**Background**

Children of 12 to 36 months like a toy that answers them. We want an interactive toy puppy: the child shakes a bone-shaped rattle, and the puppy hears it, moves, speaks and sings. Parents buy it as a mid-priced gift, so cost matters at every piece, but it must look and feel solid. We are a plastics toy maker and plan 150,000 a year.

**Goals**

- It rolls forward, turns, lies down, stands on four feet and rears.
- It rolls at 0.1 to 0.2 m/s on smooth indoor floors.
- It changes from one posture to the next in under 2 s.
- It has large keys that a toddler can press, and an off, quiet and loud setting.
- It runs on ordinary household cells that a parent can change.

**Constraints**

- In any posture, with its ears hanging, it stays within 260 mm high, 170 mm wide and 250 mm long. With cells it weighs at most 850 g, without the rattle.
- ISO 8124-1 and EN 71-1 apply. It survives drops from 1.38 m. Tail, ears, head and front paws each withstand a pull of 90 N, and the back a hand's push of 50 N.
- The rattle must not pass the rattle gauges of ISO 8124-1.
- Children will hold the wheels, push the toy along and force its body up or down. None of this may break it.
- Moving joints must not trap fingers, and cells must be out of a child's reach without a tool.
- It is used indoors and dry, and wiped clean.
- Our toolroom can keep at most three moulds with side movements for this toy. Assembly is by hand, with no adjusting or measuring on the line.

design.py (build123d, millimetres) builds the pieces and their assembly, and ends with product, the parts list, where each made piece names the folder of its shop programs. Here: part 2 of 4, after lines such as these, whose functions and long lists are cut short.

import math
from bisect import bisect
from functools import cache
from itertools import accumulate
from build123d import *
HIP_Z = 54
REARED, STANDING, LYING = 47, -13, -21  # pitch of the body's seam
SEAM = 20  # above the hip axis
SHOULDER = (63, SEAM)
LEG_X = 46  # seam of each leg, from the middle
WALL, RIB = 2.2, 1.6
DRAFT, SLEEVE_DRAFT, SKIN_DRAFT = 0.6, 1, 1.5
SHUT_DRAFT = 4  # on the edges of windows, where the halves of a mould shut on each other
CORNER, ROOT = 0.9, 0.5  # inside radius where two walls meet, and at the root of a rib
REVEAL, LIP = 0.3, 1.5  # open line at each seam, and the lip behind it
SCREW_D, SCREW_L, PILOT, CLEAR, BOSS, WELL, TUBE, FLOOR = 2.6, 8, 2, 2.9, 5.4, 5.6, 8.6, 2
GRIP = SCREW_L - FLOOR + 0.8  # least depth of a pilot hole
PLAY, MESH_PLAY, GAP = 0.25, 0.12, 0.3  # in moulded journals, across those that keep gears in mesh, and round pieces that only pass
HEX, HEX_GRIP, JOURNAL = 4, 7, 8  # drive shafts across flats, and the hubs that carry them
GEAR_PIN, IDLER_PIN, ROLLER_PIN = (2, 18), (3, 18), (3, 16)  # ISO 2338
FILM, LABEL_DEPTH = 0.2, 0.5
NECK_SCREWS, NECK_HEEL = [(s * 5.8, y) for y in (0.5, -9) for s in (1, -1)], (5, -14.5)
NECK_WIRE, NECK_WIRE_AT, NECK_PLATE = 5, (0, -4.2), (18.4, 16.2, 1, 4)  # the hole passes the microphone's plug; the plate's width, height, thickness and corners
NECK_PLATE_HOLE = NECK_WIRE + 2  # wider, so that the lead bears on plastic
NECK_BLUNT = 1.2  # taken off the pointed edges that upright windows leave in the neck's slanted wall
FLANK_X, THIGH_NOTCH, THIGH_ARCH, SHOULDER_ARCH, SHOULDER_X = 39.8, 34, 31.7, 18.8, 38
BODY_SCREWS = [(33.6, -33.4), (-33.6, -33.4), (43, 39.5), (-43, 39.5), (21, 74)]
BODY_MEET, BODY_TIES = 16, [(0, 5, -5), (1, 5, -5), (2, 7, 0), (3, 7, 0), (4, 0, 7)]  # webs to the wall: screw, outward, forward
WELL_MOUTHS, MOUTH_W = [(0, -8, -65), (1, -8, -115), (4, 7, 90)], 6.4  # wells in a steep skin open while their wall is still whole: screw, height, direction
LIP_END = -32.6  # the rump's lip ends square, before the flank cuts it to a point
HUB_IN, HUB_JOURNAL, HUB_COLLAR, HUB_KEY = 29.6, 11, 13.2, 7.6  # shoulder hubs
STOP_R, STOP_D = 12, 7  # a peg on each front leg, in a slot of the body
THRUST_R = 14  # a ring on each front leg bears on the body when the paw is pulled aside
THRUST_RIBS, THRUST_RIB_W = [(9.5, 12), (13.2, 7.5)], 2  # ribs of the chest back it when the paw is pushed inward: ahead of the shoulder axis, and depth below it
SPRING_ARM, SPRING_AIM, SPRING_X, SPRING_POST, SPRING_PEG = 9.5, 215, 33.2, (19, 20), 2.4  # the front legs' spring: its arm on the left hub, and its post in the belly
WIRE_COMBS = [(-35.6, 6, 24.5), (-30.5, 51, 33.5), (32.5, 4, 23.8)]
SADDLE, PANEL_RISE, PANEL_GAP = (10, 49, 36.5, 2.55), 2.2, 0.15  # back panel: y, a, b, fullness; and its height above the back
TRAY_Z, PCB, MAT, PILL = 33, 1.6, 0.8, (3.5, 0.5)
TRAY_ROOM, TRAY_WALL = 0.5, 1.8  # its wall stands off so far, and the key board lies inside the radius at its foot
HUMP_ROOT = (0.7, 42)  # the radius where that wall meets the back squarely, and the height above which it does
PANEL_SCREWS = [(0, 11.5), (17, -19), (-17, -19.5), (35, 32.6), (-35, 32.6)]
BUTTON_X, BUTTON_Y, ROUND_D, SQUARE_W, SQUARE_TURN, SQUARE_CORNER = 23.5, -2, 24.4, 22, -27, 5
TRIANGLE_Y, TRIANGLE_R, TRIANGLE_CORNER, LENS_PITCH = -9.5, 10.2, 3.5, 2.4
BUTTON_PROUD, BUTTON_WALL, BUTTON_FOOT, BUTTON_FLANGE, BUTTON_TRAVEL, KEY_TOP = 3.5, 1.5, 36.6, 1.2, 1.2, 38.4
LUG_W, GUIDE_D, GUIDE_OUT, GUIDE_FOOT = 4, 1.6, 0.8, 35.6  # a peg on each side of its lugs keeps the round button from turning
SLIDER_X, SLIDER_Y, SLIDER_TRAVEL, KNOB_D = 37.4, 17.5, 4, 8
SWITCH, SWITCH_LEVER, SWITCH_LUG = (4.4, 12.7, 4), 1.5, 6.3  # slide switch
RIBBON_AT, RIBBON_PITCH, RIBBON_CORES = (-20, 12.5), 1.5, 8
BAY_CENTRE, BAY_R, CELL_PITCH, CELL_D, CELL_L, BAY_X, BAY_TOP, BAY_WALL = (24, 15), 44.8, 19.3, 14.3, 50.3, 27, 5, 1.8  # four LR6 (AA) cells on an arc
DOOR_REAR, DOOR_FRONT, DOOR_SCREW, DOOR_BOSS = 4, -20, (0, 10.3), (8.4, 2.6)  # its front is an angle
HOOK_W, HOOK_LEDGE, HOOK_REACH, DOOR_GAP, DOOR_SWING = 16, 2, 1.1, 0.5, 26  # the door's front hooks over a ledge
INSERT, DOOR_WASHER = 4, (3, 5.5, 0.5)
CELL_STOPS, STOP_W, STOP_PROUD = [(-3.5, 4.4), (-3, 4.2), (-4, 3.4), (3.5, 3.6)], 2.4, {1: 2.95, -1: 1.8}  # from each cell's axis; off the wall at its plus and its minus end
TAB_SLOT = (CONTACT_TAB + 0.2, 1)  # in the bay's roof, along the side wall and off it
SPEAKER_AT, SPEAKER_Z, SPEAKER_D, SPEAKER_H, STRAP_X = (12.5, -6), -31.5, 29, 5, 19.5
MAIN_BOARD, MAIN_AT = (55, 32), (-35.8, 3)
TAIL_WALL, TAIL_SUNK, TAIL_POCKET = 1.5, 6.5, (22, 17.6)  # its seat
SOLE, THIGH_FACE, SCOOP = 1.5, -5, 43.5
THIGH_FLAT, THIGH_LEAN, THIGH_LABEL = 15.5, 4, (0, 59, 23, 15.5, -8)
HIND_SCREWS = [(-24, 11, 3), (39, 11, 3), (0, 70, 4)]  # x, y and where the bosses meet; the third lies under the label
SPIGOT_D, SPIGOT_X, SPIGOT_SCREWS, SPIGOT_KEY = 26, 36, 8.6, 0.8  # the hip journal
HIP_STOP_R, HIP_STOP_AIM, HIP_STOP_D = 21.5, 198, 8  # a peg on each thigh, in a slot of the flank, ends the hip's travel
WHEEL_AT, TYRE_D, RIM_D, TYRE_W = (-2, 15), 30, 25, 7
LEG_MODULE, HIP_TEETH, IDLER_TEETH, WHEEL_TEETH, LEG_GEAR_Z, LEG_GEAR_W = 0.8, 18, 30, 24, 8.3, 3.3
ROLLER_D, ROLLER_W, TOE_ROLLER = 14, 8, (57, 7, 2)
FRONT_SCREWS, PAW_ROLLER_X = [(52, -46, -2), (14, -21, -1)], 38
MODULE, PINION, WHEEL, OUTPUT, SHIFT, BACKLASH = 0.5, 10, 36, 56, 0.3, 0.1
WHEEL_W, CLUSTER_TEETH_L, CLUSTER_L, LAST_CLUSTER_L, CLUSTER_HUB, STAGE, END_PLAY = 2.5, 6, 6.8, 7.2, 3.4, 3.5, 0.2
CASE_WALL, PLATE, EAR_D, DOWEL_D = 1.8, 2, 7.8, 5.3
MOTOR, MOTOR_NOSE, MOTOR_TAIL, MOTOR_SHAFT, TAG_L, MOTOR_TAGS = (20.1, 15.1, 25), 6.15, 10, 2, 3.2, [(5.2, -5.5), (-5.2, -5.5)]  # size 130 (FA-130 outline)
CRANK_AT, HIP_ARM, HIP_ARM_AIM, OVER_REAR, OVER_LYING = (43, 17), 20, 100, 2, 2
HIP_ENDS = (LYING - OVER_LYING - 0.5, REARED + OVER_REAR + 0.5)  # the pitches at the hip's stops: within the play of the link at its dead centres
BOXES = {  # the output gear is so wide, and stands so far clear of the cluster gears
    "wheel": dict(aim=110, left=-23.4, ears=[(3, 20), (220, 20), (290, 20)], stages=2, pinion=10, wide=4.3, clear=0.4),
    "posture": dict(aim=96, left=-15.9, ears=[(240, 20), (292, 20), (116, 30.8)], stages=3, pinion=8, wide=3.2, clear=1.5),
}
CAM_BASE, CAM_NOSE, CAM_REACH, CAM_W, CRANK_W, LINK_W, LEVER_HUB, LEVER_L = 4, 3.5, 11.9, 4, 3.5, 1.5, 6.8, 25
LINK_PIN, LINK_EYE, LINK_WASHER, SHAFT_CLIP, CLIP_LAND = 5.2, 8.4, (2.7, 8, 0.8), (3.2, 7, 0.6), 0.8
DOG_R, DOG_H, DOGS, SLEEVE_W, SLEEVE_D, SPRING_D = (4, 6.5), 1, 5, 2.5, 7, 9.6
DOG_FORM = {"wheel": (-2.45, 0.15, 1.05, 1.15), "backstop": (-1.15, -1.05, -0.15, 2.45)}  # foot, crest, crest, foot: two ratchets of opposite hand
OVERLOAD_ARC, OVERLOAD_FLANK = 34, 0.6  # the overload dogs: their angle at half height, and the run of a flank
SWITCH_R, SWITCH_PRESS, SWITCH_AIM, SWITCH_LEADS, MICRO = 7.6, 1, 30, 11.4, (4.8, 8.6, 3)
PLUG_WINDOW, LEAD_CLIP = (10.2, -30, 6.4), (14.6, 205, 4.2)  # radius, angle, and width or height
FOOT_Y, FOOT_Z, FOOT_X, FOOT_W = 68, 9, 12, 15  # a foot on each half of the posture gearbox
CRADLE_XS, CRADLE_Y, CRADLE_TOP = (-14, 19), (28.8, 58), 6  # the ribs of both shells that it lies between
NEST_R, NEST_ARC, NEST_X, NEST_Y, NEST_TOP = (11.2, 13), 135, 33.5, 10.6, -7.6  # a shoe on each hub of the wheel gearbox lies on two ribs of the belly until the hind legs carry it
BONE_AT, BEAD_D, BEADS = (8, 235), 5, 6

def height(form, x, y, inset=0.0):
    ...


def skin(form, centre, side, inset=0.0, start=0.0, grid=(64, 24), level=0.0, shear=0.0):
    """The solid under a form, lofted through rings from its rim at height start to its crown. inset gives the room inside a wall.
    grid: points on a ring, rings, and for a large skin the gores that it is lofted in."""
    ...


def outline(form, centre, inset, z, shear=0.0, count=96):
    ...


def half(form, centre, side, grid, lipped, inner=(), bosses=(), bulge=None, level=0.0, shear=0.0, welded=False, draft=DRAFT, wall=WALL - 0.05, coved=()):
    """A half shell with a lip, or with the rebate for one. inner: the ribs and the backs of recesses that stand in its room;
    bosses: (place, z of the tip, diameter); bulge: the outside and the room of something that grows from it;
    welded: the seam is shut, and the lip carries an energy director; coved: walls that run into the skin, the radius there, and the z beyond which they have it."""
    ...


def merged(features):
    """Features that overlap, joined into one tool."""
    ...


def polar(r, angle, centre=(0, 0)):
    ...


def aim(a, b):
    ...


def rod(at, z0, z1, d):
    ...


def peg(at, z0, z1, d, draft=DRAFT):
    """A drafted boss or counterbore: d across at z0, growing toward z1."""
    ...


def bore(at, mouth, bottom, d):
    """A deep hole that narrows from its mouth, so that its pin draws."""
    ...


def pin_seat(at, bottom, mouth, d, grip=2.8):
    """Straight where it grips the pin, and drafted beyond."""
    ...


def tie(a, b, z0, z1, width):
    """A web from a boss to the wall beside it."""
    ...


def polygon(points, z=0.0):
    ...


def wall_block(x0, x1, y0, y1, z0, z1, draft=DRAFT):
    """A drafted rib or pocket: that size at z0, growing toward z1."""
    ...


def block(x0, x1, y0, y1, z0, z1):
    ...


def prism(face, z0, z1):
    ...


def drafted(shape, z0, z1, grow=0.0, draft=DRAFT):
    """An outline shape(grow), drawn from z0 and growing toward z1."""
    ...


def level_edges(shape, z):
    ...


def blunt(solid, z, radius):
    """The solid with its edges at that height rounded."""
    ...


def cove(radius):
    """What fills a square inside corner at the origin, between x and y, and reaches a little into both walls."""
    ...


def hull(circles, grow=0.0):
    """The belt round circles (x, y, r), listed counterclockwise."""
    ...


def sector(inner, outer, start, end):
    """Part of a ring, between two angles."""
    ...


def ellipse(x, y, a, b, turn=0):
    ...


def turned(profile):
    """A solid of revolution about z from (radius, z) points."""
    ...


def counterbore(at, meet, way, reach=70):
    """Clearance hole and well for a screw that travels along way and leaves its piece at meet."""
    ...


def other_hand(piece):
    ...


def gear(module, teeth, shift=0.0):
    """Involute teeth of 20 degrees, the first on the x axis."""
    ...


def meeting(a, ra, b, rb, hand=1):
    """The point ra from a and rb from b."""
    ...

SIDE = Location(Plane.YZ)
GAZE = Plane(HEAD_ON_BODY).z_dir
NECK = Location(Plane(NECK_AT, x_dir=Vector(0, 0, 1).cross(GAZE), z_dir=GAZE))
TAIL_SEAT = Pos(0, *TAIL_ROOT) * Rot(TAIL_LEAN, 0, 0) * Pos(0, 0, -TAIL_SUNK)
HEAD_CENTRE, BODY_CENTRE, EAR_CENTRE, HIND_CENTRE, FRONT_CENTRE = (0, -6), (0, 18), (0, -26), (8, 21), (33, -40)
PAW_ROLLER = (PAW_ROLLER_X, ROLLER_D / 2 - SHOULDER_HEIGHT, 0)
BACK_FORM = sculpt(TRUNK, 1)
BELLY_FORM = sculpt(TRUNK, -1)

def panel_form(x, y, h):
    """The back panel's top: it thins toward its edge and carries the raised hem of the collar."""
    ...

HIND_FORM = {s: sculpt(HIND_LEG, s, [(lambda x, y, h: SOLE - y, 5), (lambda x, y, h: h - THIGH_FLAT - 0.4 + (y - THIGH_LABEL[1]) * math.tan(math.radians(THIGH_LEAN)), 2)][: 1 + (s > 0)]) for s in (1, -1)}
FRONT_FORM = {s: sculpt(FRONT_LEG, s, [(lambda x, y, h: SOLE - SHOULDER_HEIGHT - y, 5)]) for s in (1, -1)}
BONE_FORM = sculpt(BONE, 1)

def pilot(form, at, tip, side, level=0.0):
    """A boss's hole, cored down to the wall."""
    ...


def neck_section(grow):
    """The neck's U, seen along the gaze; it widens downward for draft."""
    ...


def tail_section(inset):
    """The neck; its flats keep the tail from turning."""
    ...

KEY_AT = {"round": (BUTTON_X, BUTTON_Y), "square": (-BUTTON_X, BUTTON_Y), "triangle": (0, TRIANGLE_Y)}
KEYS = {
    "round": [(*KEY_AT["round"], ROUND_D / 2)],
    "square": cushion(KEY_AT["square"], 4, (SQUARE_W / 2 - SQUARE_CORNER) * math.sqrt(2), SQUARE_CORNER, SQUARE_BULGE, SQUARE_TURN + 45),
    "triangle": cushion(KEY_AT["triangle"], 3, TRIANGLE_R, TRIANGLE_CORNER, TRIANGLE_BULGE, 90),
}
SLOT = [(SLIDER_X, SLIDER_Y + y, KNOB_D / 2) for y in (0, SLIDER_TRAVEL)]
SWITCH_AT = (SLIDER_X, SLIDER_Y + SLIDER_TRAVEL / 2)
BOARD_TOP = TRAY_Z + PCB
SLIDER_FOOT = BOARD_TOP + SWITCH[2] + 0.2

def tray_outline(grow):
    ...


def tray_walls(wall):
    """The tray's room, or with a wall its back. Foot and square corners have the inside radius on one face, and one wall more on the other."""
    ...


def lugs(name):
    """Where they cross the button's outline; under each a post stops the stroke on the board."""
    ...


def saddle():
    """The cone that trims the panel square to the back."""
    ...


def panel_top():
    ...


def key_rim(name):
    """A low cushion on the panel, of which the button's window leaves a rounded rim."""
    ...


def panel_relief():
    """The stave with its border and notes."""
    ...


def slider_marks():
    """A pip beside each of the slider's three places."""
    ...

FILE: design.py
def make_back_panel():
    openings = [*((circles, BUTTON_FOOT + BUTTON_FLANGE) for circles in KEYS.values()), (SLOT, SLIDER_FOOT + BUTTON_FLANGE + 0.2)]
    with BuildPart() as under:
        add(skin(BACK_FORM, BODY_CENTRE, 1, -PANEL_GAP, 2, (72, 28), SEAM))
        sleeves = [drafted(lambda g: hull(circles, g), foot, 70, 1.4, SLEEVE_DRAFT) for circles, foot in openings]  # they guide the keys
        webs = [tie((s * BUTTON_X, BUTTON_Y + 1), (0, TRIANGLE_Y - 3), openings[0][1], 70, 11) for s in (1, -1)]
        webs += [tie(at, (at[0] * 1.1, at[1] + 6), openings[0][1], 70, 4) for at in PANEL_SCREWS[1:3]]
        guides = [lug * peg((GUIDE_OUT, s * ((LUG_W + GUIDE_D) / 2 + PLAY)), GUIDE_FOOT, 70, GUIDE_D) for lug in lugs("round") for s in (1, -1)]
        add(merged([*sleeves, *webs, *guides, *(peg(at, BOARD_TOP, 70, BOSS - 0.4) for at in PANEL_SCREWS)]), mode=Mode.SUBTRACT)
    with BuildPart() as part:
        add(panel_top())
        add([*(key_rim(name) for name in KEYS), *slider_marks()])
        add(saddle().fuse(prism(tray_outline(-0.1), TRAY_Z, 45)), mode=Mode.INTERSECT)
        add(under.part, mode=Mode.SUBTRACT)
        windows = [drafted(lambda g: hull(circles, g), foot - 1, 70, PLAY, SLEEVE_DRAFT) for circles, foot in openings]
        add([*windows, *(bore(at, BOARD_TOP, SEAM + height(panel_form, *at, 2), PILOT + 0.05) for at in PANEL_SCREWS)], mode=Mode.SUBTRACT)
        add(panel_relief())
    return part.part


LEDS = [polar(6.5, angle, KEY_AT["triangle"]) for angle in (90, 210, 330)]
PILL_Z = BUTTON_TRAVEL - 0.3
MAT_OUTLINE = [(-37, -8), (-31, -17), (-13, -16), (-13, -21), (13, -21), (13, -16), (31, -17), (37, -8), (37, 7), (30, 12), (8, 9), (4, 15.3), (-4, 15.3), (-8, 9), (-12, 10.6), (-30, 10.6), (-37, 7)]


def make_key_mat():
    """Three collapsing domes, each moulded onto a carbon pill that lands 0.4 before the button's stop."""
    top, pip = KEY_TOP + 0.1 - BOARD_TOP, PILL_Z + PILL[1]
    with BuildPart() as part:
        with BuildSketch():
            Polygon(*MAT_OUTLINE, align=None)
            with Locations(PANEL_SCREWS[0]):
                Circle(BOSS / 2, mode=Mode.SUBTRACT)
            with Locations(*LEDS, *(lug for name in KEYS for lug in lugs(name))):
                Circle(1.4, mode=Mode.SUBTRACT)
        extrude(amount=MAT)
        with Locations(*KEY_AT.values()):
            add(turned([(0, 0), (4.3, 0), (4.3, MAT), (2.6, 2.6), (2.5, top), (0, top)]))
            add(turned([(0, -1), (3.7, -1), (3.7, 0.6), (2.2, 2.2), (1.8, 2.2), (PILL[0] / 2, pip), (0, pip)]), mode=Mode.SUBTRACT)
    return part.part


def make_contact_pill():
    with BuildPart() as part:
        Cylinder(PILL[0] / 2, PILL[1], align=(Align.CENTER, Align.CENTER, Align.MIN))
    return part.part


def make_key_board():
    with BuildPart() as part:
        with BuildSketch():
            add(tray_outline(-0.4))
            with Locations(*PANEL_SCREWS):
                Circle(CLEAR / 2, mode=Mode.SUBTRACT)
        extrude(amount=PCB)
    return part.part


def make_slide_switch():
    with BuildPart() as part:
        Box(*SWITCH, align=(Align.CENTER, Align.CENTER, Align.MIN))
        add(block(-1, 1, *(s * (SLIDER_TRAVEL + SWITCH_LEVER) / 2 for s in (1, -1)), 1, 9), mode=Mode.SUBTRACT)
    return part.part


def make_switch_lever():
    with BuildPart() as part:
        Box(1.9, SWITCH_LEVER, SWITCH[2] + 3, align=(Align.CENTER, Align.CENTER, Align.MIN))
    return part.part


def across(face, x0, x1):
    """An outline in y and z, drawn across the body."""
    return SIDE * prism(face, x0, x1)


def arches(side):
    """The openings for shoulders and thighs, the shoulder journals, and the slots that stop the front legs."""
    cuts = [SIDE * rod(SHOULDER, s * 30, s * 70, 2 * SHOULDER_ARCH) & wall_block(s * (SHOULDER_X - 0.25), s * 80, 0, 99, SEAM - side * 3, SEAM + side * 25, -DRAFT) for s in (1, -1)]
    cuts += [SIDE * rod(SHOULDER, s * (SHOULDER_X - 3), s * (SHOULDER_X + 1), HUB_JOURNAL + 2 * PLAY) for s in (1, -1)]
    slot = hull([(*polar(STOP_R, 180 + k * ARM_SWING / 2, SHOULDER), STOP_D / 2 + PLAY) for k in (-1, 0, 1)])
    cuts += [across(slot, s * (SHOULDER_X - 3), s * (SHOULDER_X + 1)) for s in (1, -1)]
    return cuts + [SIDE * rod((0, 0), s * FLANK_X, s * 70, 2 * THIGH_ARCH) for s in (1, -1) if side > 0]


def shoulder_walls(side):
    return [wall_block(s * (SHOULDER_X - 2.1), s * (SHOULDER_X + 0.2), SHOULDER[0] - SHOULDER_ARCH + 1, 85, SEAM - side * 2, SEAM + side * 32) for s in (1, -1)]


def neck_tower(inset):
    with BuildPart() as tower:
        add(NECK * blunt(prism(neck_section(-inset), -30, -inset), -inset, CORNER + FLOOR - inset))
        add(drafted(lambda g: outline(BACK_FORM, BODY_CENTRE, 3 + inset - g, 0, count=48), SEAM + 5 - inset, 70, 0, -2), mode=Mode.INTERSECT)
    return tower.part


def neck_slots():
    """Upright windows, through which the screws and the microphone lead pass aslant"""
    slope, flat = GAZE.Z, math.hypot(GAZE.X, GAZE.Y)

    def window(d):
        upright = wall_block(-FLOOR * flat - slope * d / 2 - 0.1, slope * d / 2 + 0.1, -d, d, 3.8 + d / 2, -4.5 - d / 2, -DRAFT)
        square = Rot(0, math.degrees(math.acos(slope)), 0) * block(-d / 2 - NECK_BLUNT, d / 2 + NECK_BLUNT, -d, d, -FLOOR - 0.1, 1)
        return upright.fuse(square) & wall_block(-9, 9, -d / 2 - 0.05, d / 2 + 0.05, 4 + d / 2, -5 - d / 2, -DRAFT)

    holes = [*((at, CLEAR) for at in NECK_SCREWS), (NECK_WIRE_AT, NECK_WIRE)]
    return [Pos((NECK * Pos(*at)).position) * Rot(0, 0, aim((0, 0), (GAZE.X, GAZE.Y))) * window(d) for at, d in holes]


def make_neck_plate():
    """Spreads the pull of the four neck screws to the walls of the tower."""
    width, high, thick, corner = NECK_PLATE
    with BuildPart() as part:
        with BuildSketch():
            with Locations(NECK_WIRE_AT):
                RectangleRounded(width, high, corner)
                Circle(NECK_PLATE_HOLE / 2, mode=Mode.SUBTRACT)
            with Locations(*NECK_SCREWS):
                Circle(CLEAR / 2, mode=Mode.SUBTRACT)
        extrude(amount=thick)
    return part.part


def tail_hole():
    return TAIL_SEAT * prism(tail_section(-0.08), -FLOOR - 0.5, 0.5)


def tail_pocket(grow):
    (_, y, z), (wide, long) = TAIL_SEAT.position, TAIL_POCKET
    return drafted(lambda g: hull([(s * (wide - long) / 2, y - 2.2, long / 2) for s in (1, -1)], g), z - 9, 70, grow) & TAIL_SEAT * block(-40, 40, -40, 40, -grow, 60)


def make_upper_shell():
    ribs = [wall_block(s * (FLANK_X - 2.2), s * (FLANK_X - 0.5), -28, 27, SEAM - 2, 50) for s in (1, -1)]  # behind the thighs
    ribs += [wall_block(s * 25.5, s * (25.5 + RIB), -45, MAIN_AT[0] + PCB + 0.4, MAIN_AT[1] + MAIN_BOARD[1] / 2 + 0.2, 50) for s in (1, -1)]  # hold the main board down
    ribs += [wall_block(x - 3, x + 3, BOX_TOP[0] - 1, BOX_TOP[0] + 1, BOX_TOP[1] - case_taper(x) + 0.08, 60) for x in CRADLE_XS]  # hold the gearbox down
    ribs += [Pos(*SWITCH_AT, TRAY_Z) * wall_block(-2.8, 1, -SWITCH_LUG - 2.8, SWITCH_LUG + 2.8, -FLOOR - 1.4, -1)]  # under the relief for the switch's pins
    ribs += [wall_block(x + s * 1.8, x + s * 3.2, y - 1.5, y + 1.5, z, 55) for x, y, z in WIRE_COMBS for s in (1, -1)]  # keep the leads off crank and link
    ribs += [tie((x, y), (x + u * math.copysign(1, x), y + v), SEAM + LIP + 0.2, 50, 4.4) for (x, y), u, v in ((BODY_SCREWS[k], u, v) for k, u, v in BODY_TIES)]
    inner = [tail_pocket(FLOOR), *ribs, *shoulder_walls(1)]
    with BuildPart() as part:
        add(half(BACK_FORM, BODY_CENTRE, 1, (72, 28, 3), False, inner, [(at, BODY_MEET, BOSS) for at in BODY_SCREWS], (neck_tower(0), neck_tower(FLOOR)), level=SEAM, coved=(tray_walls(TRAY_WALL), *HUMP_ROOT)))
        tray = [tray_walls(0), *(rod(at, TRAY_Z - FLOOR - 0.5, TRAY_Z + 1, CLEAR) for at in PANEL_SCREWS)]
        tray += [Pos(*RIBBON_AT, TRAY_Z) * block(-8, 8, -2.6, 2.6, -FLOOR - 0.5, 1), Pos(*SWITCH_AT, TRAY_Z) * block(-1.3, 1.3, -SWITCH_LUG - 1.3, SWITCH_LUG + 1.3, -1.8, 1)]
        add(merged([*tray, tail_pocket(0), tail_hole(), *neck_slots(), *arches(1), *(pilot(BACK_FORM, at, BODY_MEET, 1, SEAM) for at in BODY_SCREWS)]), mode=Mode.SUBTRACT)
    return part.part


# ---- Belly: lower shell, battery bay and speaker
CELL_ANGLES = [-90 + k * CELL_PITCH for k in range(4)]
CELL_AT = [polar(BAY_R, angle, BAY_CENTRE) for angle in CELL_ANGLES]
CELL_ROOM = CELL_D / 2 + 0.25
DOOR_R = BAY_R + CELL_ROOM + 0.1
DOOR_EDGE = polar(DOOR_R, DOOR_FRONT, BAY_CENTRE)
DOOR_SEAT = BAY_CENTRE[1] - DOOR_R
DOOR_STOP = DOOR_SEAT + DOOR_BOSS[1]
INSERT_Z = DOOR_STOP + INSERT + 1.5
CONTACTS = [("Bridge", -1, 0.5), ("Bridge", 1, 1.5), ("Bridge", -1, 2.5), ("End", 1, 0), ("End", 1, 3)]  # side, and place among the cells
STRAP_Z = SPEAKER_Z + 1.8
STRAP_RISE = SPEAKER_Z + SPEAKER_H - STRAP_Z
STRAP_SCREWS = [(SPEAKER_AT[0] + s * STRAP_X, SPEAKER_AT[1]) for s in (1, -1)]


def bay(grow=0.0):
    """The section of the battery bay: an arched roof over the cells, open below."""
    r, first, last = CELL_ROOM + grow, CELL_AT[0], CELL_AT[-1]
    rear, front = (first[0] - r, first[1]), (last[0] + r, last[1])
    roof = [polar(BAY_R - r, angle, BAY_CENTRE) for angle in CELL_ANGLES]
    arcs = [(rear, polar(r, 135, first), roof[0]), (roof[0], roof[1], roof[3]), (roof[3], polar(r, 70, last), front)]
    corners = [front, (front[0] + 2, front[1]), (front[0] + 2.6, -55), (rear[0] - 0.4, -55), rear]
    return Face(Wire([*(Edge.make_three_point_arc(*arc) for arc in arcs), *(Edge.make_line(a, b) for a, b in zip(corners, corners[1:]))]))


def door_room(grow=0.0, short=0.0):
    """The section of what the door takes from the belly."""
    r, front = DOOR_R - grow, DOOR_FRONT + math.degrees((grow - short) / DOOR_R)
    arc = [polar(r, angle, BAY_CENTRE) for angle in (-90, -60, front)]
    corners = [arc[2], polar(75, front, BAY_CENTRE), (100, -60), (DOOR_REAR - grow - 0.5, -60), (DOOR_REAR - grow, DOOR_SEAT + grow), arc[0]]
    return Face(Wire([Edge.make_three_point_arc(*arc), *(Edge.make_line(a, b) for a, b in zip(corners, corners[1:]))]))


def in_bay(face, grow=0.0):
    """A section drawn between the bay's drafted side walls."""
    return across(face, -40, 40) & wall_block(-BAY_X - grow, BAY_X + grow, -20, 110, BAY_TOP, -61)


def bay_walls(wall, side_wall):
    """The bay's room, or with walls its back, rounded where roof and rear wall meet the sides."""
    solid = in_bay(bay(wall), side_wall)
    rims = [edge for edge in solid.edges() if abs((at := edge @ 0.5).X) > BAY_X - 1 and at.Y < CELL_AT[-1][0] + CELL_ROOM and at.Z > -50]
    return solid.fillet(CORNER + wall, rims)


def cradles():
    """Ribs on the bay's roof that keep the cells apart."""
    roof = BAY_R - CELL_ROOM
    ridges = [polygon([polar(roof - 1, angle - 10, BAY_CENTRE), polar(roof + 3, angle, BAY_CENTRE), polar(roof - 1, angle + 10, BAY_CENTRE)]) for angle in (a + CELL_PITCH / 2 for a in CELL_ANGLES[:-1])]
    return [across(ridge, x - 0.6, x + 0.6) for ridge, shift in zip(ridges, (0, 2, 0)) for x in (-15 - shift, 15 + shift)]


def cell_stops():
    """Blocks under the bay's roof that end each cell's travel while its leaves are still elastic."""
    stops = []
    for k, ((y, z), (along, up)) in enumerate(zip(CELL_AT, CELL_STOPS)):
        wall = BAY_X + (BAY_TOP - z) * math.tan(math.radians(DRAFT))
        stops += [wall_block(s * (wall - STOP_PROUD[s * (-1) ** k]), s * 29, y + along - STOP_W / 2, y + along + STOP_W / 2, z + up, z + CELL_ROOM + 1.5) for s in (1, -1)]
    return stops


def contact_place(side, cell):
    """Its plate lies on the bay's side wall: y toward the roof, z into the bay."""
    radius = BAY_R * (math.cos(math.radians(CELL_PITCH / 2)) if cell % 1 else 1)
    return Pos(side * BAY_X, 0, BAY_TOP) * Rot(0, -side * DRAFT, 0) * Pos(0, 0, -BAY_TOP) * SIDE * Pos(*BAY_CENTRE) * Rot(0, 0, CELL_ANGLES[0] + cell * CELL_PITCH + 90) * Pos(0, -radius) * Rot(0, 90 + 90 * side, 0)


def tab_point(cell, rise, edge):
    """A place in y and z on the front (1) or rear (-1) edge of a tab's slot, so far above the roof's underside."""
    angle = CELL_ANGLES[0] + cell * CELL_PITCH
    return polar(edge * TAB_SLOT[0] / 2, angle + 90, polar(BAY_R - CELL_ROOM - rise, angle, BAY_CENTRE))


def bay_windows():
    """Slots that guide the contacts' tabs squarely through the roof and open downward through the radius under it; and the window for the door's hook."""
    cuts = []
    for _, side, cell in CONTACTS:
        corners = [tab_point(cell, rise, edge) for rise, edge in ((-CORNER - 0.3, 1), (BAY_WALL + 0.5, 1), (BAY_WALL + 0.5, -1), (0, -1))]
        slot = polygon([*corners, *((y, corners[-1][1] - 3) for y, _ in (corners[-1], corners[0]))])
        cuts.append(across(slot, side * (BAY_X - TAB_SLOT[1]), side * 30) & wall_block(-BAY_X, BAY_X, -20, 110, BAY_TOP, -61))
    cuts += [in_bay(bay()) & Pos(BAY_X, *CELL_AT[-1]) * block(-2, 2, CELL_ROOM - 2, CELL_ROOM + 1, -1, 1)]  # the radius ends short of the last contact's way in
    return [*cuts, Pos(0, *DOOR_EDGE) * wall_block(-HOOK_W / 2 - GAP, HOOK_W / 2 + GAP, -2.75, -0.05, HOOK_LEDGE + 1, -7)]


def hip_holes():
    """In each flank: the hip journal, whose bore also tops the nest, and the slot for the thigh's peg."""
    r, (first, last) = HIP_STOP_D / 2 + PLAY, (HIP_STOP_AIM - pitch - s * math.degrees(PLAY / HIP_STOP_R) for pitch, s in zip(HIP_ENDS[::-1], (-1, 1)))
    sides = [[polar(HIP_STOP_R + s * r, angle) for angle in (first, 180, last)] for s in (1, -1)]
    ends = [[polar(r, angle + s * 90 * k, polar(HIP_STOP_R, angle)) for k in range(3)] for angle, s in ((first, -1), (last, 1))]
    slot = Face(Wire([Edge.make_three_point_arc(*arc) for arc in (*sides, *ends)]))
    return [[SIDE * rod((0, 0), s * (NEST_X - 1), s * 70, SPIGOT_D + 2 * PLAY), across(slot, s * (FLANK_X - WALL - 1.2), s * 70)] for s in (1, -1)]


def sound_slots():
    return [drafted(lambda g: hull([(SPEAKER_AT[0] + 3.6 * k, SPEAKER_AT[1] + y, 0.8) for y in (abs(k) * 1.5 - 9, 7 - abs(k))], g), SPEAKER_Z - 1, -46) for k in range(-2, 3)]


def cradle(x):
    """A rib of the belly, hollowed to the posture gearbox: it takes the link's pull fore and aft."""
    return wall_block(x - RIB / 2, x + RIB / 2, *CRADLE_Y, CRADLE_TOP, -30) - SIDE * rod(CRANK_AT, x - 2, x + 2, 2 * (CASE_R + CASE_WALL - case_taper(x) + 0.05))


def thigh_notch(s, wall):
    solid = wall_block(s * (FLANK_X - wall), s * 70, -70, THIGH_NOTCH + wall, SEAM + 3, -50)
    return solid.fillet(WALL / 2 + wall, [solid.edges().sort_by_distance((s * FLANK_X, THIGH_NOTCH, 0))[0]])


def thrust_ribs():
    """Behind each front leg, where the chest falls away from its ring."""
    ribs = []
    for ahead, deep in THRUST_RIBS:
        y, z = SHOULDER[0] + ahead, SEAM - deep
        ribs += [blunt(wall_block(s * BAY_X, s * (SHOULDER_X - 0.2), y - THRUST_RIB_W / 2, y + THRUST_RIB_W / 2, z, SEAM - REVEAL), z, CORNER) for s in (1, -1)]
    return ribs


def bay_back():
    """The bay as it stands in the belly, with the gearbox's cradles on its roof."""
    with BuildPart() as back:
        add(bay_walls(BAY_WALL, 2.5))
        add([cradle(x) for x in CRADLE_XS])
        fillet(back.edges(Select.NEW), CORNER)
    return back.part


def make_lower_shell():
    x, y, low, post = MAIN_BOARD[0] / 2, MAIN_AT[0], MAIN_AT[1] - MAIN_BOARD[1] / 2, (-SPRING_X, SPRING_POST[0])
    door_boss = lambda wall: tie(DOOR_SCREW, (0, DOOR_SCREW[1] + 3.5), DOOR_STOP + wall, -45, DOOR_BOSS[0] + 0.4 + 2 * wall)  # open toward the cells, so that the door can swing
    inner = [thigh_notch(s, WALL) for s in (1, -1)] + shoulder_walls(-1)
    inner += [bay_back(), in_bay(door_room(BAY_WALL), 2.5), door_boss(RIB), peg(DOOR_SCREW, INSERT_Z, -50, 8)]
    inner += [across(Pos(CELL_AT[0][0] - CELL_ROOM - BAY_WALL - 0.08, DOOR_SEAT + BAY_WALL) * Rot(0, 0, 90) * cove(CORNER), -BAY_X, BAY_X)]  # where the bay stands on the door's seat
    inner += [Pos(0, *DOOR_EDGE) * block(-HOOK_W / 2 - 1, HOOK_W / 2 + 1, -1, 3, 0, HOOK_LEDGE)]
    inner += [wall_block(s * (x - 1.8), s * (x + 4), -45, y + PCB + 1.6, BODY_MEET - 0.5, -30) for s in (1, -1)]  # guides of the main board
    inner += [tie((u, v), (u + du * math.copysign(1, u), v + dv), BODY_MEET, -50, TUBE - 0.4) for (u, v), du, dv in ((BODY_SCREWS[k], du, dv) for k, du, dv in [(0, 7, 0), (1, 7, 0), (0, 0, -7), (1, 0, -7), BODY_TIES[-1]])]
    inner += [tie(post, end, SPRING_POST[1] - LEG_SPRING[1] / 2 - 0.05, -50, RIB) for end in ((post[0], post[1] - 4), (-FLANK_X + 1, post[1]))]  # the spring's hook lies on these braces, and its post ends at the tray
    inner += [wall_block(s * NEST_X, s * (FLANK_X - 1), t * (NEST_Y - RIB / 2), t * (NEST_Y + RIB / 2), NEST_TOP, -50) for s in (1, -1) for t in (1, -1)]
    inner += [tie(*STRAP_SCREWS, STRAP_Z - 0.5, -50, 4.4), peg(SPEAKER_AT, SPEAKER_Z + 1.5, -50, SPEAKER_D + 3)]
    bosses = [*((at, BODY_MEET, TUBE) for at in BODY_SCREWS), *(((s * FOOT_X, FOOT_Y), FOOT_Z, BOSS) for s in (1, -1)), *((at, STRAP_Z, BOSS) for at in STRAP_SCREWS), (post, TRAY_Z - FLOOR - GAP, SPRING_PEG)]
    lining = skin(BELLY_FORM, BODY_CENTRE, -1, WALL - 0.3, -1, (64, 24), SEAM)
    with BuildPart() as sound_room:
        add(peg(SPEAKER_AT, SPEAKER_Z + 0.5, -50, SPEAKER_D - 2.4, -DRAFT))
        add(lining, mode=Mode.INTERSECT)
        add(across(door_room(BAY_WALL - 0.2), -BAY_X - 2, BAY_X + 2), mode=Mode.SUBTRACT)
    with BuildPart() as part:
        add(half(BELLY_FORM, BODY_CENTRE, -1, (128, 36, 8), True, inner, bosses, level=SEAM))
        add([rib - lining for rib in thrust_ribs()])
        cuts = [*(thigh_notch(s, 0) for s in (1, -1)), *arches(-1), *(hole for flank in hip_holes() for hole in flank), in_bay(door_room()).fuse(bay_walls(0, 0)).cut(*cradles(), *cell_stops()), *bay_windows(), *sound_slots()]
        cuts += [door_boss(0), rod(DOOR_SCREW, -45, INSERT_Z, 3.3), rod(DOOR_SCREW, INSERT_Z - INSERT, INSERT_Z + 1, INSERT)]
        cuts += [Pos(0, *DOOR_EDGE) * wall_block(-HOOK_W / 2 - GAP, HOOK_W / 2 + GAP, -1, HOOK_REACH + 0.2, HOOK_LEDGE, 8)]
        cuts += [wall_block(-x - 0.1, x + 0.1, y - 0.05, y + PCB + 0.05, low, SEAM - 2.5), rod(SPEAKER_AT, SPEAKER_Z, SPEAKER_Z + 2, SPEAKER_D + GAP)]
        cuts += [*(bore(at, tip, tip - GRIP - (at[1] == FOOT_Y) * 3, PILOT + 0.05) for at, tip, d in bosses if d == BOSS), *(hole for at in BODY_SCREWS for hole in counterbore(at, BODY_MEET, 1))]
        cuts += [tie(BODY_SCREWS[k], polar(9, way, BODY_SCREWS[k]), top, -50, MOUTH_W) for k, top, way in WELL_MOUTHS]
        cuts += [wall_block(s * (FLANK_X - WALL), s * (FLANK_X + 1), LIP_END, LIP_END + 4, SEAM - REVEAL, SEAM + 2) for s in (1, -1)]
        add(sound_room.part, mode=Mode.SUBTRACT)
        add(merged(cuts), mode=Mode.SUBTRACT)
    return part.part


def door_place():
    return in_bay(door_room(-0.15, DOOR_GAP - 0.15), -GAP)


def make_battery_door():
    hook = [(0.3, -1.2), (-0.1, -0.5), (-0.1, HOOK_LEDGE + 0.2), (HOOK_REACH, HOOK_LEDGE + 0.35), (HOOK_REACH - 0.05, HOOK_LEDGE + 1.4), (0.3, HOOK_LEDGE + 2.3), (-1.9, HOOK_LEDGE + 2.3), (-2.05, -6)]
    with BuildPart() as part:
        add(skin(BELLY_FORM, BODY_CENTRE, -1, 0, 0, (128, 36), SEAM))
        add(door_place(), mode=Mode.INTERSECT)
        add([across(Pos(*DOOR_EDGE) * polygon(hook), -HOOK_W / 2, HOOK_W / 2), rod(DOOR_SCREW, DOOR_SEAT - 1, DOOR_STOP, DOOR_BOSS[0])])
        add([rod(DOOR_SCREW, -50, 0, 3.2), peg(DOOR_SCREW, DOOR_SEAT, -50, 6), rod(DOOR_SCREW, DOOR_STOP - 0.8, 0, DOOR_WASHER[1] + GAP)], mode=Mode.SUBTRACT)
    return part.part


def make_speaker():
    with BuildPart() as part:
        with BuildSketch(Plane.XZ):
            Polygon((0, 1), (12, 0), (SPEAKER_D / 2, 0), (SPEAKER_D / 2, 1.6), (12.5, 1.6), (8, 3), (8, SPEAKER_H), (0, SPEAKER_H), align=None)
        revolve(axis=Axis.Z)
    return part.part


def strap_arch(width):
    """The room under the strap, which bears on the speaker's magnet."""
    return Rot(90, 0, 0) * prism(polygon([(14.8, -1), (14.8, 0), (11.3, STRAP_RISE), (-11.3, STRAP_RISE), (-14.8, 0), (-14.8, -1)]), -width, width)


def make_speaker_strap():
    side = [(STRAP_X + 3.2, 0), (STRAP_X + 3.2, FLOOR), (15.5, FLOOR), (12, STRAP_RISE + RIB)]
    with BuildPart() as part:
        with BuildSketch(Plane.XZ):
            Polygon(*side, *((-x, z) for x, z in side[::-1]), align=None)
        extrude(amount=3.5, both=True)
        add([strap_arch(5), *(rod((s * STRAP_X, 0), -1, 3, CLEAR) for s in (1, -1))], mode=Mode.SUBTRACT)
    return part.part


def make_main_board():
    with BuildPart() as part:
        Box(*MAIN_BOARD, PCB, align=(Align.CENTER, Align.CENTER, Align.MIN))
    return part.part


# ---- Legs, drawn for the right side
HIP = (0, HIP_Z)
IDLER_AT = meeting(HIP, LEG_MODULE * (HIP_TEETH + IDLER_TEETH) / 2, WHEEL_AT, LEG_MODULE * (IDLER_TEETH + WHEEL_TEETH) / 2)
LEG_GEAR_TOP, PIN_FOOT = LEG_GEAR_Z + LEG_GEAR_W, THIGH_FACE + 1.3
HUB_SCREWS = [polar(SPIGOT_SCREWS, 90 + 120 * k) for k in range(3)]
SPIGOT_FLOOR = SPIGOT_X + SPIGOT_KEY + FLOOR - LEG_X


def thigh_label_at(s):
    return Pos(*THIGH_LABEL[:2], s * THIGH_FLAT) * Rot(-s * THIGH_LEAN, 0, 0) * Pos(0, 0, -s * (LABEL_DEPTH + 0.2)) * Rot(0, 0, THIGH_LABEL[4]) * Rot(90 - 90 * s, 0, 0)


def roller_boss(roller, side):
    x, y, z = roller
    return drafted(lambda g: hull([(x, y, 2.9), (x, y - 6, 2)], g), z + side * (ROLLER_W / 2 + GAP), side * 30)


def roller_window(roller, side):
    """In the half on that side; it widens toward the seam."""
    x, y, z = roller
    return peg((x, y), z + side * (ROLLER_W / 2 + GAP), -side * 2, ROLLER_D + 1.2, SHUT_DRAFT)

def roller_pin_hole(form, roller, side):
    """The pin's seat, and beyond it a core that goes on to the wall."""
    x, y, z = roller
    end = z + side * (ROLLER_PIN[1] / 2 + 0.1)
    deep = min(height(form, x, y + k, WALL - 0.5) for k in (-1.2, 0))
    return pin_seat((x, y), end, z, ROLLER_PIN[0] + (0.2 if side > 0 else -0.03), 4).fuse(bore((x, y), end, side * max(deep, abs(end) + 0.1), ROLLER_PIN[0] - 0.5))


def tyre_window(side):
    """It widens toward the seam; of the inner half it takes only the lip."""
    return wall_block(WHEEL_AT[0] - 10.9, WHEEL_AT[0] + 10.9, -1, 5, *(TYRE_W + 1, -0.2)[::side], SHUT_DRAFT)


@cache
def make_right_hind_leg():
    tip = LEG_GEAR_TOP + GAP
    bosses = [*((at[:2], at[2], TUBE) for at in HIND_SCREWS), (IDLER_AT, tip, 6), (WHEEL_AT, tip, 6), (HIP, tip, 6)]
    with BuildPart() as part:
        add(half(HIND_FORM[1], HIND_CENTRE, 1, (96, 28), False, [roller_boss(TOE_ROLLER, 1)], bosses))
        add(rod(HIP, LEG_GEAR_TOP - 3, tip, 3.8))  # steadies the hip pinion
        cuts = [thigh_label_at(1) * prism(ellipse(0, 0, THIGH_LABEL[2] + GAP, THIGH_LABEL[3] + GAP), 0, 4), tyre_window(1), roller_window(TOE_ROLLER, 1), roller_pin_hole(HIND_FORM[1], TOE_ROLLER, 1)]
        cuts += [rod(at, tip - 1, PIN_FOOT + IDLER_PIN[1] + 0.2, IDLER_PIN[0] + 0.1) for at in (IDLER_AT, WHEEL_AT)]
        add(merged([*cuts, *(hole for x, y, meet in HIND_SCREWS for hole in counterbore((x, y), meet, -1))]), mode=Mode.SUBTRACT)
    return part.part


@cache
def make_right_hind_leg_inner():
    heel, stop = HIND_SCREWS[0][:2], polar(HIP_STOP_R, HIP_STOP_AIM, HIP)
    scoop = lambda grow: peg(HIP, THIGH_FACE + grow, -30, 2 * (SCOOP + grow), 1.5)
    bosses = [*((at[:2], at[2], BOSS) for at in HIND_SCREWS), (IDLER_AT, LEG_GEAR_Z - GAP, 6), (WHEEL_AT, 0.2, 6)]
    with BuildPart() as part:
        add(half(HIND_FORM[-1], HIND_CENTRE, -1, (120, 28), True, [scoop(WALL), roller_boss(TOE_ROLLER, -1), tie(heel, (heel[0] - 6, heel[1]), 0, -30, 3.6), tie(heel, (heel[0] + 2, heel[1] + 4), THIGH_FACE + WALL - 0.3, -30, 3.6)], bosses, draft=1.2, wall=WALL + 0.06))
        add(scoop(0), mode=Mode.SUBTRACT)
        shoulder = prism(hull([(*HIP, SPIGOT_D / 2 + 2.5), (*stop, HIP_STOP_D / 2 + 1)]), THIGH_FACE, FLANK_X + 0.2 - LEG_X)
        add(merged([shoulder, peg(HIP, SPIGOT_X - LEG_X, THIGH_FACE, SPIGOT_D), rod(stop, FLANK_X - WALL - LEG_X, THIGH_FACE, HIP_STOP_D)]))
        chamfer(part.edges().filter_by(GeomType.CIRCLE).filter_by(lambda e: abs(e.radius - SPIGOT_D / 2) < 1e-3)[0], 0.5)
        cuts = [peg(HIP, SPIGOT_FLOOR, 0, SPIGOT_D - 3.4), rod(HIP, -20, 0, JOURNAL + 2 * GAP), bore(stop, -2, FLANK_X - WALL + 1.8 - LEG_X, HIP_STOP_D - 4)]
        cuts += [Pos(*HIP) * hole for at in HUB_SCREWS for hole in (rod(at, -20, SPIGOT_FLOOR + 1, CLEAR), rod(at, -20, SPIGOT_FLOOR - FLOOR, BOSS + 0.15))]
        cuts += [tyre_window(-1), roller_window(TOE_ROLLER, -1), roller_pin_hole(HIND_FORM[-1], TOE_ROLLER, -1), *(pin_seat(at, PIN_FOOT, 12, IDLER_PIN[0] - 0.03) for at in (IDLER_AT, WHEEL_AT))]
        cuts += [bore((x, y), meet, min(meet - GRIP, -height(HIND_FORM[-1], x, y, WALL) * (y < HIP_Z)), PILOT + 0.05) for x, y, meet in HIND_SCREWS]
        add(merged(cuts), mode=Mode.SUBTRACT)
    return part.part


def make_left_hind_leg():
    return other_hand(make_right_hind_leg())


def make_left_hind_leg_inner():
    return other_hand(make_right_hind_leg_inner())


@cache
def make_right_front_leg():
    with BuildPart() as part:
        add(half(FRONT_FORM[1], FRONT_CENTRE, 1, (96, 28), False, [roller_boss(PAW_ROLLER, 1)], [(at[:2], at[2], BOSS) for at in FRONT_SCREWS]))
        add([roller_window(PAW_ROLLER, 1), roller_pin_hole(FRONT_FORM[1], PAW_ROLLER, 1), *(pilot(FRONT_FORM[1], at[:2], at[2], 1) for at in FRONT_SCREWS)], mode=Mode.SUBTRACT)
    return part.part


@cache
def make_right_front_leg_inner():
    stop, end, face = polar(STOP_R, 180 - ARM_SWING / 2 + STANDING), SHOULDER_X - 2 - LEG_X, SHOULDER_X + 0.1 - LEG_X
    with BuildPart() as part:
        add(half(FRONT_FORM[-1], FRONT_CENTRE, -1, (96, 28), True, [roller_boss(PAW_ROLLER, -1)], [((0, 0), -0.5, HUB_COLLAR), (stop, -0.6, STOP_D + 0.4), *((at[:2], at[2], TUBE) for at in FRONT_SCREWS)]))
        thrust_ring = turned([(THRUST_R - RIB, face), (THRUST_R, face), (THRUST_R + 0.1, -4.6), (THRUST_R - RIB - 0.1, -4.6)])
        add(merged([thrust_ring, peg(stop, end, -2, STOP_D)]))
        cuts = [roller_window(PAW_ROLLER, -1), roller_pin_hole(FRONT_FORM[-1], PAW_ROLLER, -1), bore(stop, 0, end + 1.8, STOP_D - 3.4)]
        cuts += [rod((0, 0), -4, 1, CLEAR), wall_block(*[s * (HUB_KEY / 2 + 0.03) for s in (1, -1)] * 2, -0.5 - FLOOR, -9, 0.5)]
        add(merged([*cuts, *(hole for x, y, meet in FRONT_SCREWS for hole in counterbore((x, y), meet, 1))]), mode=Mode.SUBTRACT)
    return part.part


def make_left_front_leg():
    return other_hand(make_right_front_leg())


def make_left_front_leg_inner():
    return other_hand(make_right_front_leg_inner())


# ---- Rattle
def make_rattle_top():
    return half(BONE_FORM, (0, 0), 1, (88, 24), False)


def make_rattle_base():
    return half(BONE_FORM, (0, 0), -1, (88, 24), True, welded=True)


def make_bead():
    with BuildPart() as part:
        Sphere(BEAD_D / 2)
    return part.part


# ---- Posture linkage: a crank in the body pushes a link against a pin on the wheel gearbox, which the hind legs carry
def hip_pin(pitch):
    return polar(HIP_ARM, HIP_ARM_AIM - pitch)


NEAR, FAR = (math.dist(CRANK_AT, hip_pin(pitch)) for pitch in (REARED + OVER_REAR, LYING - OVER_LYING))
CRANK_R, LINK_L = round((FAR - NEAR) / 2, 1), round((FAR + NEAR) / 2, 1)


def crank_aim(pitch):
    """Where the crank points at that pitch, on the way down."""
    return aim(CRANK_AT, meeting(CRANK_AT, CRANK_R, hip_pin(pitch), LINK_L))


def lever_normal(reach):
    """From the cam toward the lever's face, when the cam reaches so far."""
    return aim(CRANK_AT, SHOULDER) - math.degrees(math.acos((reach + LEVER_HUB) / math.dist(CRANK_AT, SHOULDER)))


CRANK_AIM = crank_aim(REARED) % 360
TO_STANDING, TO_LYING = ((crank_aim(pitch) - CRANK_AIM) % 360 - 360 for pitch in (STANDING, LYING))
CAM_AIM = lever_normal(CAM_BASE) + math.degrees(math.acos((CAM_BASE - CAM_NOSE) / (CAM_REACH - CAM_NOSE))) - crank_aim(STANDING) - 2  # from the arm: the lift starts as it stands
ARM_SWING = lever_normal(CAM_REACH) - lever_normal(CAM_BASE)
ARM_STOP = round(ARM_SWING + math.degrees(PLAY / STOP_R) - 0.1, 1)
SWITCH_AIMS = (SWITCH_AIM, SWITCH_AIM + TO_STANDING)

# ---- Gearboxes
SHAFTS = MODULE * (PINION + OUTPUT) / 2
CLUTCH_D = 2 * DOG_R[1] + 0.4
CASE_R = 15  # inside, round the output gear
RIGHT_IN = PLATE + MOTOR[2] + END_PLAY
RIGHT_OUT = RIGHT_IN + CASE_WALL
HUB_END, AXLE_END, AXLE_JOINT = SPIGOT_X + SPIGOT_KEY, 36.5, -7.4
PIN_TOP, CASE_SCREW_Z = 1, PLATE + 1.2 + FLOOR
DOWEL_TOP = CASE_SCREW_Z - FLOOR - 0.1
CAM_Z = BOXES["posture"]["left"] - CASE_WALL - END_PLAY
LINK_SEAT = CAM_Z - CAM_W - CRANK_W
LINK_PIN_L = LINK_W + 2 * GAP
CLIP_SEATS = (LINK_SEAT + 1.6, RIGHT_OUT + END_PLAY)  # on the crank, and on the switch cam


def spread(teeth):
    """The angle from a cluster gear to the pinion that drives it."""
    return 2 * math.degrees(math.asin(MODULE * (teeth + WHEEL) / 4 / SHAFTS))


def motor_aim(box):
    return BOXES[box]["aim"] + spread(BOXES[box]["pinion"])


def shafts(box):
    """The second pin, the first pin and the motor, all at one distance from the output."""
    return [polar(SHAFTS, angle) for angle in (BOXES[box]["aim"] - spread(PINION), BOXES[box]["aim"], motor_aim(box))]


def case_outline(box, grow):
    a, b, _ = shafts(box)
    face = hull([(0, 0, CASE_R), (*a, 10), (*b, 10), (*polar(SHAFTS - 0.9, motor_aim(box)), 11.4)], grow)
    return face if box == "wheel" else face.cut(hull([(SHOULDER[0] - CRANK_AT[0], SHOULDER[1] - CRANK_AT[1], 4.6)], -grow)).face()  # room for the shoulder shaft


def case_screws(box):
    return [polar(r, angle) for angle, r in BOXES[box]["ears"]]


def case_ears(box, z0, z1):
    return [prism(hull([(*polar(r, angle), EAR_D / 2), (*polar(r - 4, angle), EAR_D / 2)]), z0, z1) for angle, r in BOXES[box]["ears"]]


def output_z(box):
    return -END_PLAY - STAGE * (BOXES[box]["stages"] - 1) - WHEEL_W - BOXES[box]["clear"]


def output_end(box):
    return output_z(box) - BOXES[box]["wide"]


def motor_place(box):
    return Pos(*shafts(box)[2], PLATE) * Rot(0, 0, motor_aim(box) + 90) * Rot(180, 0, 0)


def motor_leads(box):
    return [tuple((motor_place(box) * Pos(*at)).position)[:2] for at in MOTOR_TAGS]


BOX_TOP = (CRANK_AT[0] + shafts("posture")[1][0], CRANK_AT[1] + shafts("posture")[1][1] + 10 + CASE_WALL)


def case_taper(z):
    """What the draft has taken off a case, so far from the motor plate."""
    return max(-z, z - PLATE) * math.tan(math.radians(DRAFT))


def cup(box, open_z, floor_z):
    way = math.copysign(1, floor_z - open_z)
    with BuildPart() as part:
        add(drafted(lambda g: case_outline(box, g), open_z, floor_z + way * CASE_WALL, CASE_WALL, -DRAFT))
        fillet(level_edges(part, floor_z + way * CASE_WALL), CORNER + CASE_WALL)
        add(case_ears(box, open_z, CASE_SCREW_Z if way > 0 else -3))
        add(drafted(lambda g: case_outline(box, g), open_z, floor_z, 0, -DRAFT), mode=Mode.SUBTRACT)
        fillet(level_edges(part, floor_z), CORNER)
    return part.part


def hip_hub(root, way):
    """The bearing of a hip pinion, three bosses that take a hind leg, and the shoe that lies in the belly's nest."""
    face, shoe = way * (SPIGOT_X - 0.2), 270 + REARED
    with BuildPart() as hub:
        add([peg((0, 0), face, root, JOURNAL + 3.6), drafted(lambda g: sector(NEST_R[0] - g, NEST_R[1] + g, shoe - NEST_ARC / 2 - 5 * g, shoe + NEST_ARC / 2 + 5 * g), face, root)])
        for at in HUB_SCREWS:
            add([drafted(lambda g: hull([(0, 0, 2), (*at, 2)], g), face, root), Pos(*at) * Rot(0, 0, aim(at, (0, 0))) * peg((0, 0), way * HUB_END, root, BOSS)])
        chamfer(hub.edges().filter_by_position(Axis.Z, way * HUB_END - 0.01, way * HUB_END + 0.01), 0.35)
    return hub.part


def case_foot(open_z, way):
    """A shelf along the front of a posture case, with a gusset at its open face and a slot for the screw."""
    x, y, root = FOOT_Y - CRANK_AT[0], FOOT_Z - CRANK_AT[1], CASE_R - 0.5
    with BuildPart() as foot:
        add([wall_block(root, x + 3.6, y, y + FLOOR, open_z, way * FOOT_W, -0.5), prism(polygon([(root, y + 1), (x + 3.5, y + 1), (x + 3.5, y + FLOOR), (x - 6, y + FLOOR + 4), (root + 1, y + FLOOR + 4)]), open_z, open_z + way * RIB)])
        add(Pos(x, y + 3, way * FOOT_X) * Rot(90, 0, 0) * prism(hull([(0, 0, CLEAR / 2), (0, way * 5, CLEAR / 2 + 0.1)]), 0, 4), mode=Mode.SUBTRACT)
    return foot.part


def hub_roots(case, root):
    """The edges at which a hip hub stands on its case."""
    return [edge for edge in level_edges(case, root) if math.hypot((at := edge @ 0.5).X, at.Y) < NEST_R[1] + 0.3]


def foot_roots(case, way):
    """The edges at which a foot's shelf meets the case, below and above."""
    return [case.edges().sort_by_distance((CASE_R, FOOT_Z - CRANK_AT[1] + rise, way * FOOT_W / 2))[0] for rise in (0, FLOOR)]


def hip_hub_holes(root, way):
    return [peg((0, 0), root - way * CASE_WALL, way * 40, JOURNAL + MESH_PLAY), *(bore(at, way * HUB_END, root, PILOT + 0.05) for at in HUB_SCREWS)]


def gear_case(box):
    left, foot, (a, b, _) = BOXES[box]["left"], PIN_TOP - GEAR_PIN[1], shafts(box)
    ends = {a: -END_PLAY - STAGE - CLUSTER_L - END_PLAY, b: -END_PLAY - (2 * STAGE + LAST_CLUSTER_L if box == "posture" else CLUSTER_L) - END_PLAY}
    with BuildPart() as part:
        add(cup(box, 0, left))
        add([peg(at, end, left, 3.9) for at, end in ends.items()])
        add([peg(at, 0, DOWEL_TOP, DOWEL_D, -DRAFT) for at in case_screws(box)])
        if box == "wheel":
            pin = polar(HIP_ARM, HIP_ARM_AIM)
            add([hip_hub(left - CASE_WALL, -1), rod(pin, LINK_SEAT, left + 1.5, LINK_EYE), rod(pin, LINK_SEAT - LINK_PIN_L, LINK_SEAT, LINK_PIN), *(Pos(0, 0, left) * tooth for tooth in backstop_dogs())])
            fillet(hub_roots(part, left - CASE_WALL), ROOT)
            add([*hip_hub_holes(left - CASE_WALL, -1), bore(pin, LINK_SEAT - LINK_PIN_L, left + 2, PILOT + 0.05)], mode=Mode.SUBTRACT)
        else:
            add([case_foot(0, -1), rod((0, 0), left, output_end(box) - END_PLAY, CLUTCH_D + 3), *(rod(at, left - CASE_WALL - 0.8, left, 4.4) for at in ends)])
            fillet(foot_roots(part, -1), ROOT)
            add(rod((0, 0), left - 5, 0, CLUTCH_D + MESH_PLAY), mode=Mode.SUBTRACT)
        add([*(pin_seat(at, foot, 0, GEAR_PIN[0] - 0.03) for at in ends), *(bore(at, DOWEL_TOP, -9, PILOT + 0.05) for at in case_screws(box))], mode=Mode.SUBTRACT)
        add([bore(at, foot, left + 0.3, 1.4) for at in ends if box == "wheel"], mode=Mode.SUBTRACT)
    return part.part


def motor_case(box):
    with BuildPart() as part:
        add(cup(box, PLATE, RIGHT_IN))
        if box == "wheel":
            r, angle, high = LEAD_CLIP
            add(hip_hub(RIGHT_OUT, 1))
            fillet(hub_roots(part, RIGHT_OUT), ROOT)
            add([Rot(0, 0, angle) * wall_block(r + s * 0.58, r + s * 2, -1.3, 1.3, RIGHT_OUT + high, RIGHT_IN + 0.3) for s in (1, -1)])  # the clip pinches the motor's leads
            add(hip_hub_holes(RIGHT_OUT, 1), mode=Mode.SUBTRACT)
        else:
            add(case_foot(PLATE, 1))
            fillet(foot_roots(part, 1), ROOT)
            add([micro_place(angle) * peg((2.6, s * 3.3), MICRO[2] + 0.1, RIGHT_IN - PLATE, 2.4) for angle, s in zip(SWITCH_AIMS, (1, -1))])  # hold the limit switches down
            add([rod((0, 0), RIGHT_IN - 1, 40, JOURNAL + MESH_PLAY), rod(polar(*PLUG_WINDOW[:2]), RIGHT_IN - 1, 40, PLUG_WINDOW[2])], mode=Mode.SUBTRACT)  # the window passes their plug
        add([rod(shafts(box)[2], RIGHT_IN - 1, RIGHT_OUT + 0.1, MOTOR_TAIL + 0.15), *(rod(at, RIGHT_IN - 1, RIGHT_OUT + 0.1, 2.4) for at in motor_leads(box))], mode=Mode.SUBTRACT)
        for at in case_screws(box):
            add([rod(at, 0, CASE_SCREW_Z - FLOOR, DOWEL_D + 0.15), rod(at, 0, CASE_SCREW_Z + 0.1, CLEAR)], mode=Mode.SUBTRACT)
    return part.part


def micro_place(angle):
    """A limit switch on the motor plate, its plunger toward the cam."""
    return Rot(0, 0, angle) * Pos(SWITCH_R + 1.4, 0, PLATE)


MICRO_PEGS = [(3.1, 2.4), (3.1, -2.4)]


def motor_plate(box):
    a, b, motor = shafts(box)
    with BuildPart() as part:
        add([prism(case_outline(box, CASE_WALL), 0, PLATE), *case_ears(box, 0, PLATE)])
        add(motor_place(box) * block(-3, 3, MOTOR[1] / 2 + 0.15, MOTOR[1] / 2 + 1.25, -3, 0))  # keys the motor by its flat
        add(peg(a, -STAGE, 0, 3.9))
        if box == "posture":
            add([micro_place(angle) * rod(at, 0, MICRO[2] - 0.2, d) for angle in SWITCH_AIMS for at, d in zip(MICRO_PEGS, (1.6, 1.4))])  # one peg grips, the other only clocks
        add(rod((0, 0), -1, 3, JOURNAL + MESH_PLAY if box == "wheel" else SPRING_D + 1.2), mode=Mode.SUBTRACT)
        add([rod(motor, -1, 3, MOTOR_NOSE + 0.1).fuse(peg(motor, PLATE - 0.4, PLATE, MOTOR_NOSE + 0.1, 45)), *(rod(at, -5, PIN_TOP + 0.05, GEAR_PIN[0] + 0.08) for at in (a, b)), *(rod(at, -1, 3, DOWEL_D + GAP) for at in case_screws(box))], mode=Mode.SUBTRACT)
    return part.part


def make_wheel_gear_case():
    return gear_case("wheel")


def make_wheel_motor_plate():
    return motor_plate("wheel")


def make_wheel_motor_case():
    return motor_case("wheel")


def make_posture_gear_case():
    return gear_case("posture")


def make_posture_motor_plate():
    return motor_plate("posture")


def make_posture_motor_case():
    return motor_case("posture")


def make_motor():
    with BuildPart() as part:
        with BuildSketch():
            Circle(MOTOR[0] / 2)
            Rectangle(*MOTOR[:2], mode=Mode.INTERSECT)
        extrude(amount=-MOTOR[2])
        add([rod((0, 0), 0, 1.6, MOTOR_NOSE), rod((0, 0), -MOTOR[2], -MOTOR[2] - 2, MOTOR_TAIL)])
        add([block(x - 0.7, x + 0.7, y - 0.2, y + 0.2, -MOTOR[2], -MOTOR[2] - TAG_L) for x, y in MOTOR_TAGS])
        add(rod((0, 0), 2, -MOTOR[2], MOTOR_SHAFT + 0.04), mode=Mode.SUBTRACT)
    return part.part


def make_motor_shaft():
    with BuildPart() as part:
        add(rod((0, 0), 0.1 - MOTOR[2], 9.5, MOTOR_SHAFT))
    return part.part


def motor_pinion(box):
    with BuildPart() as part:
        with BuildSketch():
            add(gear(MODULE, BOXES[box]["pinion"], SHIFT))
            Circle(MOTOR_SHAFT / 2 - 0.01, mode=Mode.SUBTRACT)  # 1% tight; the shaft's knurl bites into it
        extrude(amount=-4)
    return part.part


def make_wheel_motor_pinion():
    return motor_pinion("wheel")


def make_posture_motor_pinion():
    return motor_pinion("posture")


def cluster_gear(teeth, length):
    with BuildPart() as part:
        with BuildSketch():
            add(gear(MODULE, WHEEL, -SHIFT))
        extrude(amount=-WHEEL_W)
        with BuildSketch():
            add(gear(MODULE, PINION, SHIFT))
        extrude(amount=-teeth)
        Cylinder(CLUSTER_HUB / 2, length, align=(Align.CENTER, Align.CENTER, Align.MAX))
        Hole((GEAR_PIN[0] + MESH_PLAY) / 2)
    return part.part


def make_cluster_gear():
    """Its pinion ends in a plain hub, which the crank gear passes as it slides off its dogs."""
    return cluster_gear(CLUSTER_TEETH_L, CLUSTER_L)


def make_last_cluster_gear():
    """The same teeth, longer and in glass-filled nylon: they lift the body, and must outlast the overload clutch."""
    return cluster_gear(LAST_CLUSTER_L, LAST_CLUSTER_L)


def dogs(box):
    """Ratchet teeth that stand on z = 0."""
    a, b, c, d = DOG_FORM[box]
    tooth = SIDE * prism(polygon([(a, 0), (d, 0), (c, DOG_H), (b, DOG_H)]), *DOG_R)
    return [Rot(0, 0, 360 * k / DOGS) * tooth & rod((0, 0), -1, 2, 2 * DOG_R[1]) for k in range(DOGS)]


def overload_dogs():
    """Their flanks are radial, so they bear at the rim: under the spring's 26 to 30 N, greased, they let go at 0.45 N m."""
    def section(wider, z):
        return polygon([polar(wider, s * (90 + OVERLOAD_ARC / 2), polar(r, s * OVERLOAD_ARC / 2)) for r, s in ((DOG_R[0], -1), (DOG_R[1] + 1, -1), (DOG_R[1] + 1, 1), (DOG_R[0], 1))], z).outer_wire()

    tooth = Solid.make_loft([section(OVERLOAD_FLANK / 2, 0), section(-OVERLOAD_FLANK / 2, DOG_H)], ruled=True) & rod((0, 0), -1, 2, 2 * DOG_R[1])
    return [Rot(0, 0, 360 * k / DOGS) * tooth for k in range(DOGS)]


def backstop_dogs():
    return [tooth - rod((0, 0), -1, 2, JOURNAL + 0.6) for tooth in dogs("backstop")]


FREE_BORE = round(HEX / math.cos(math.pi / 6) + 0.2, 1)  # runs on the hexagon's corners
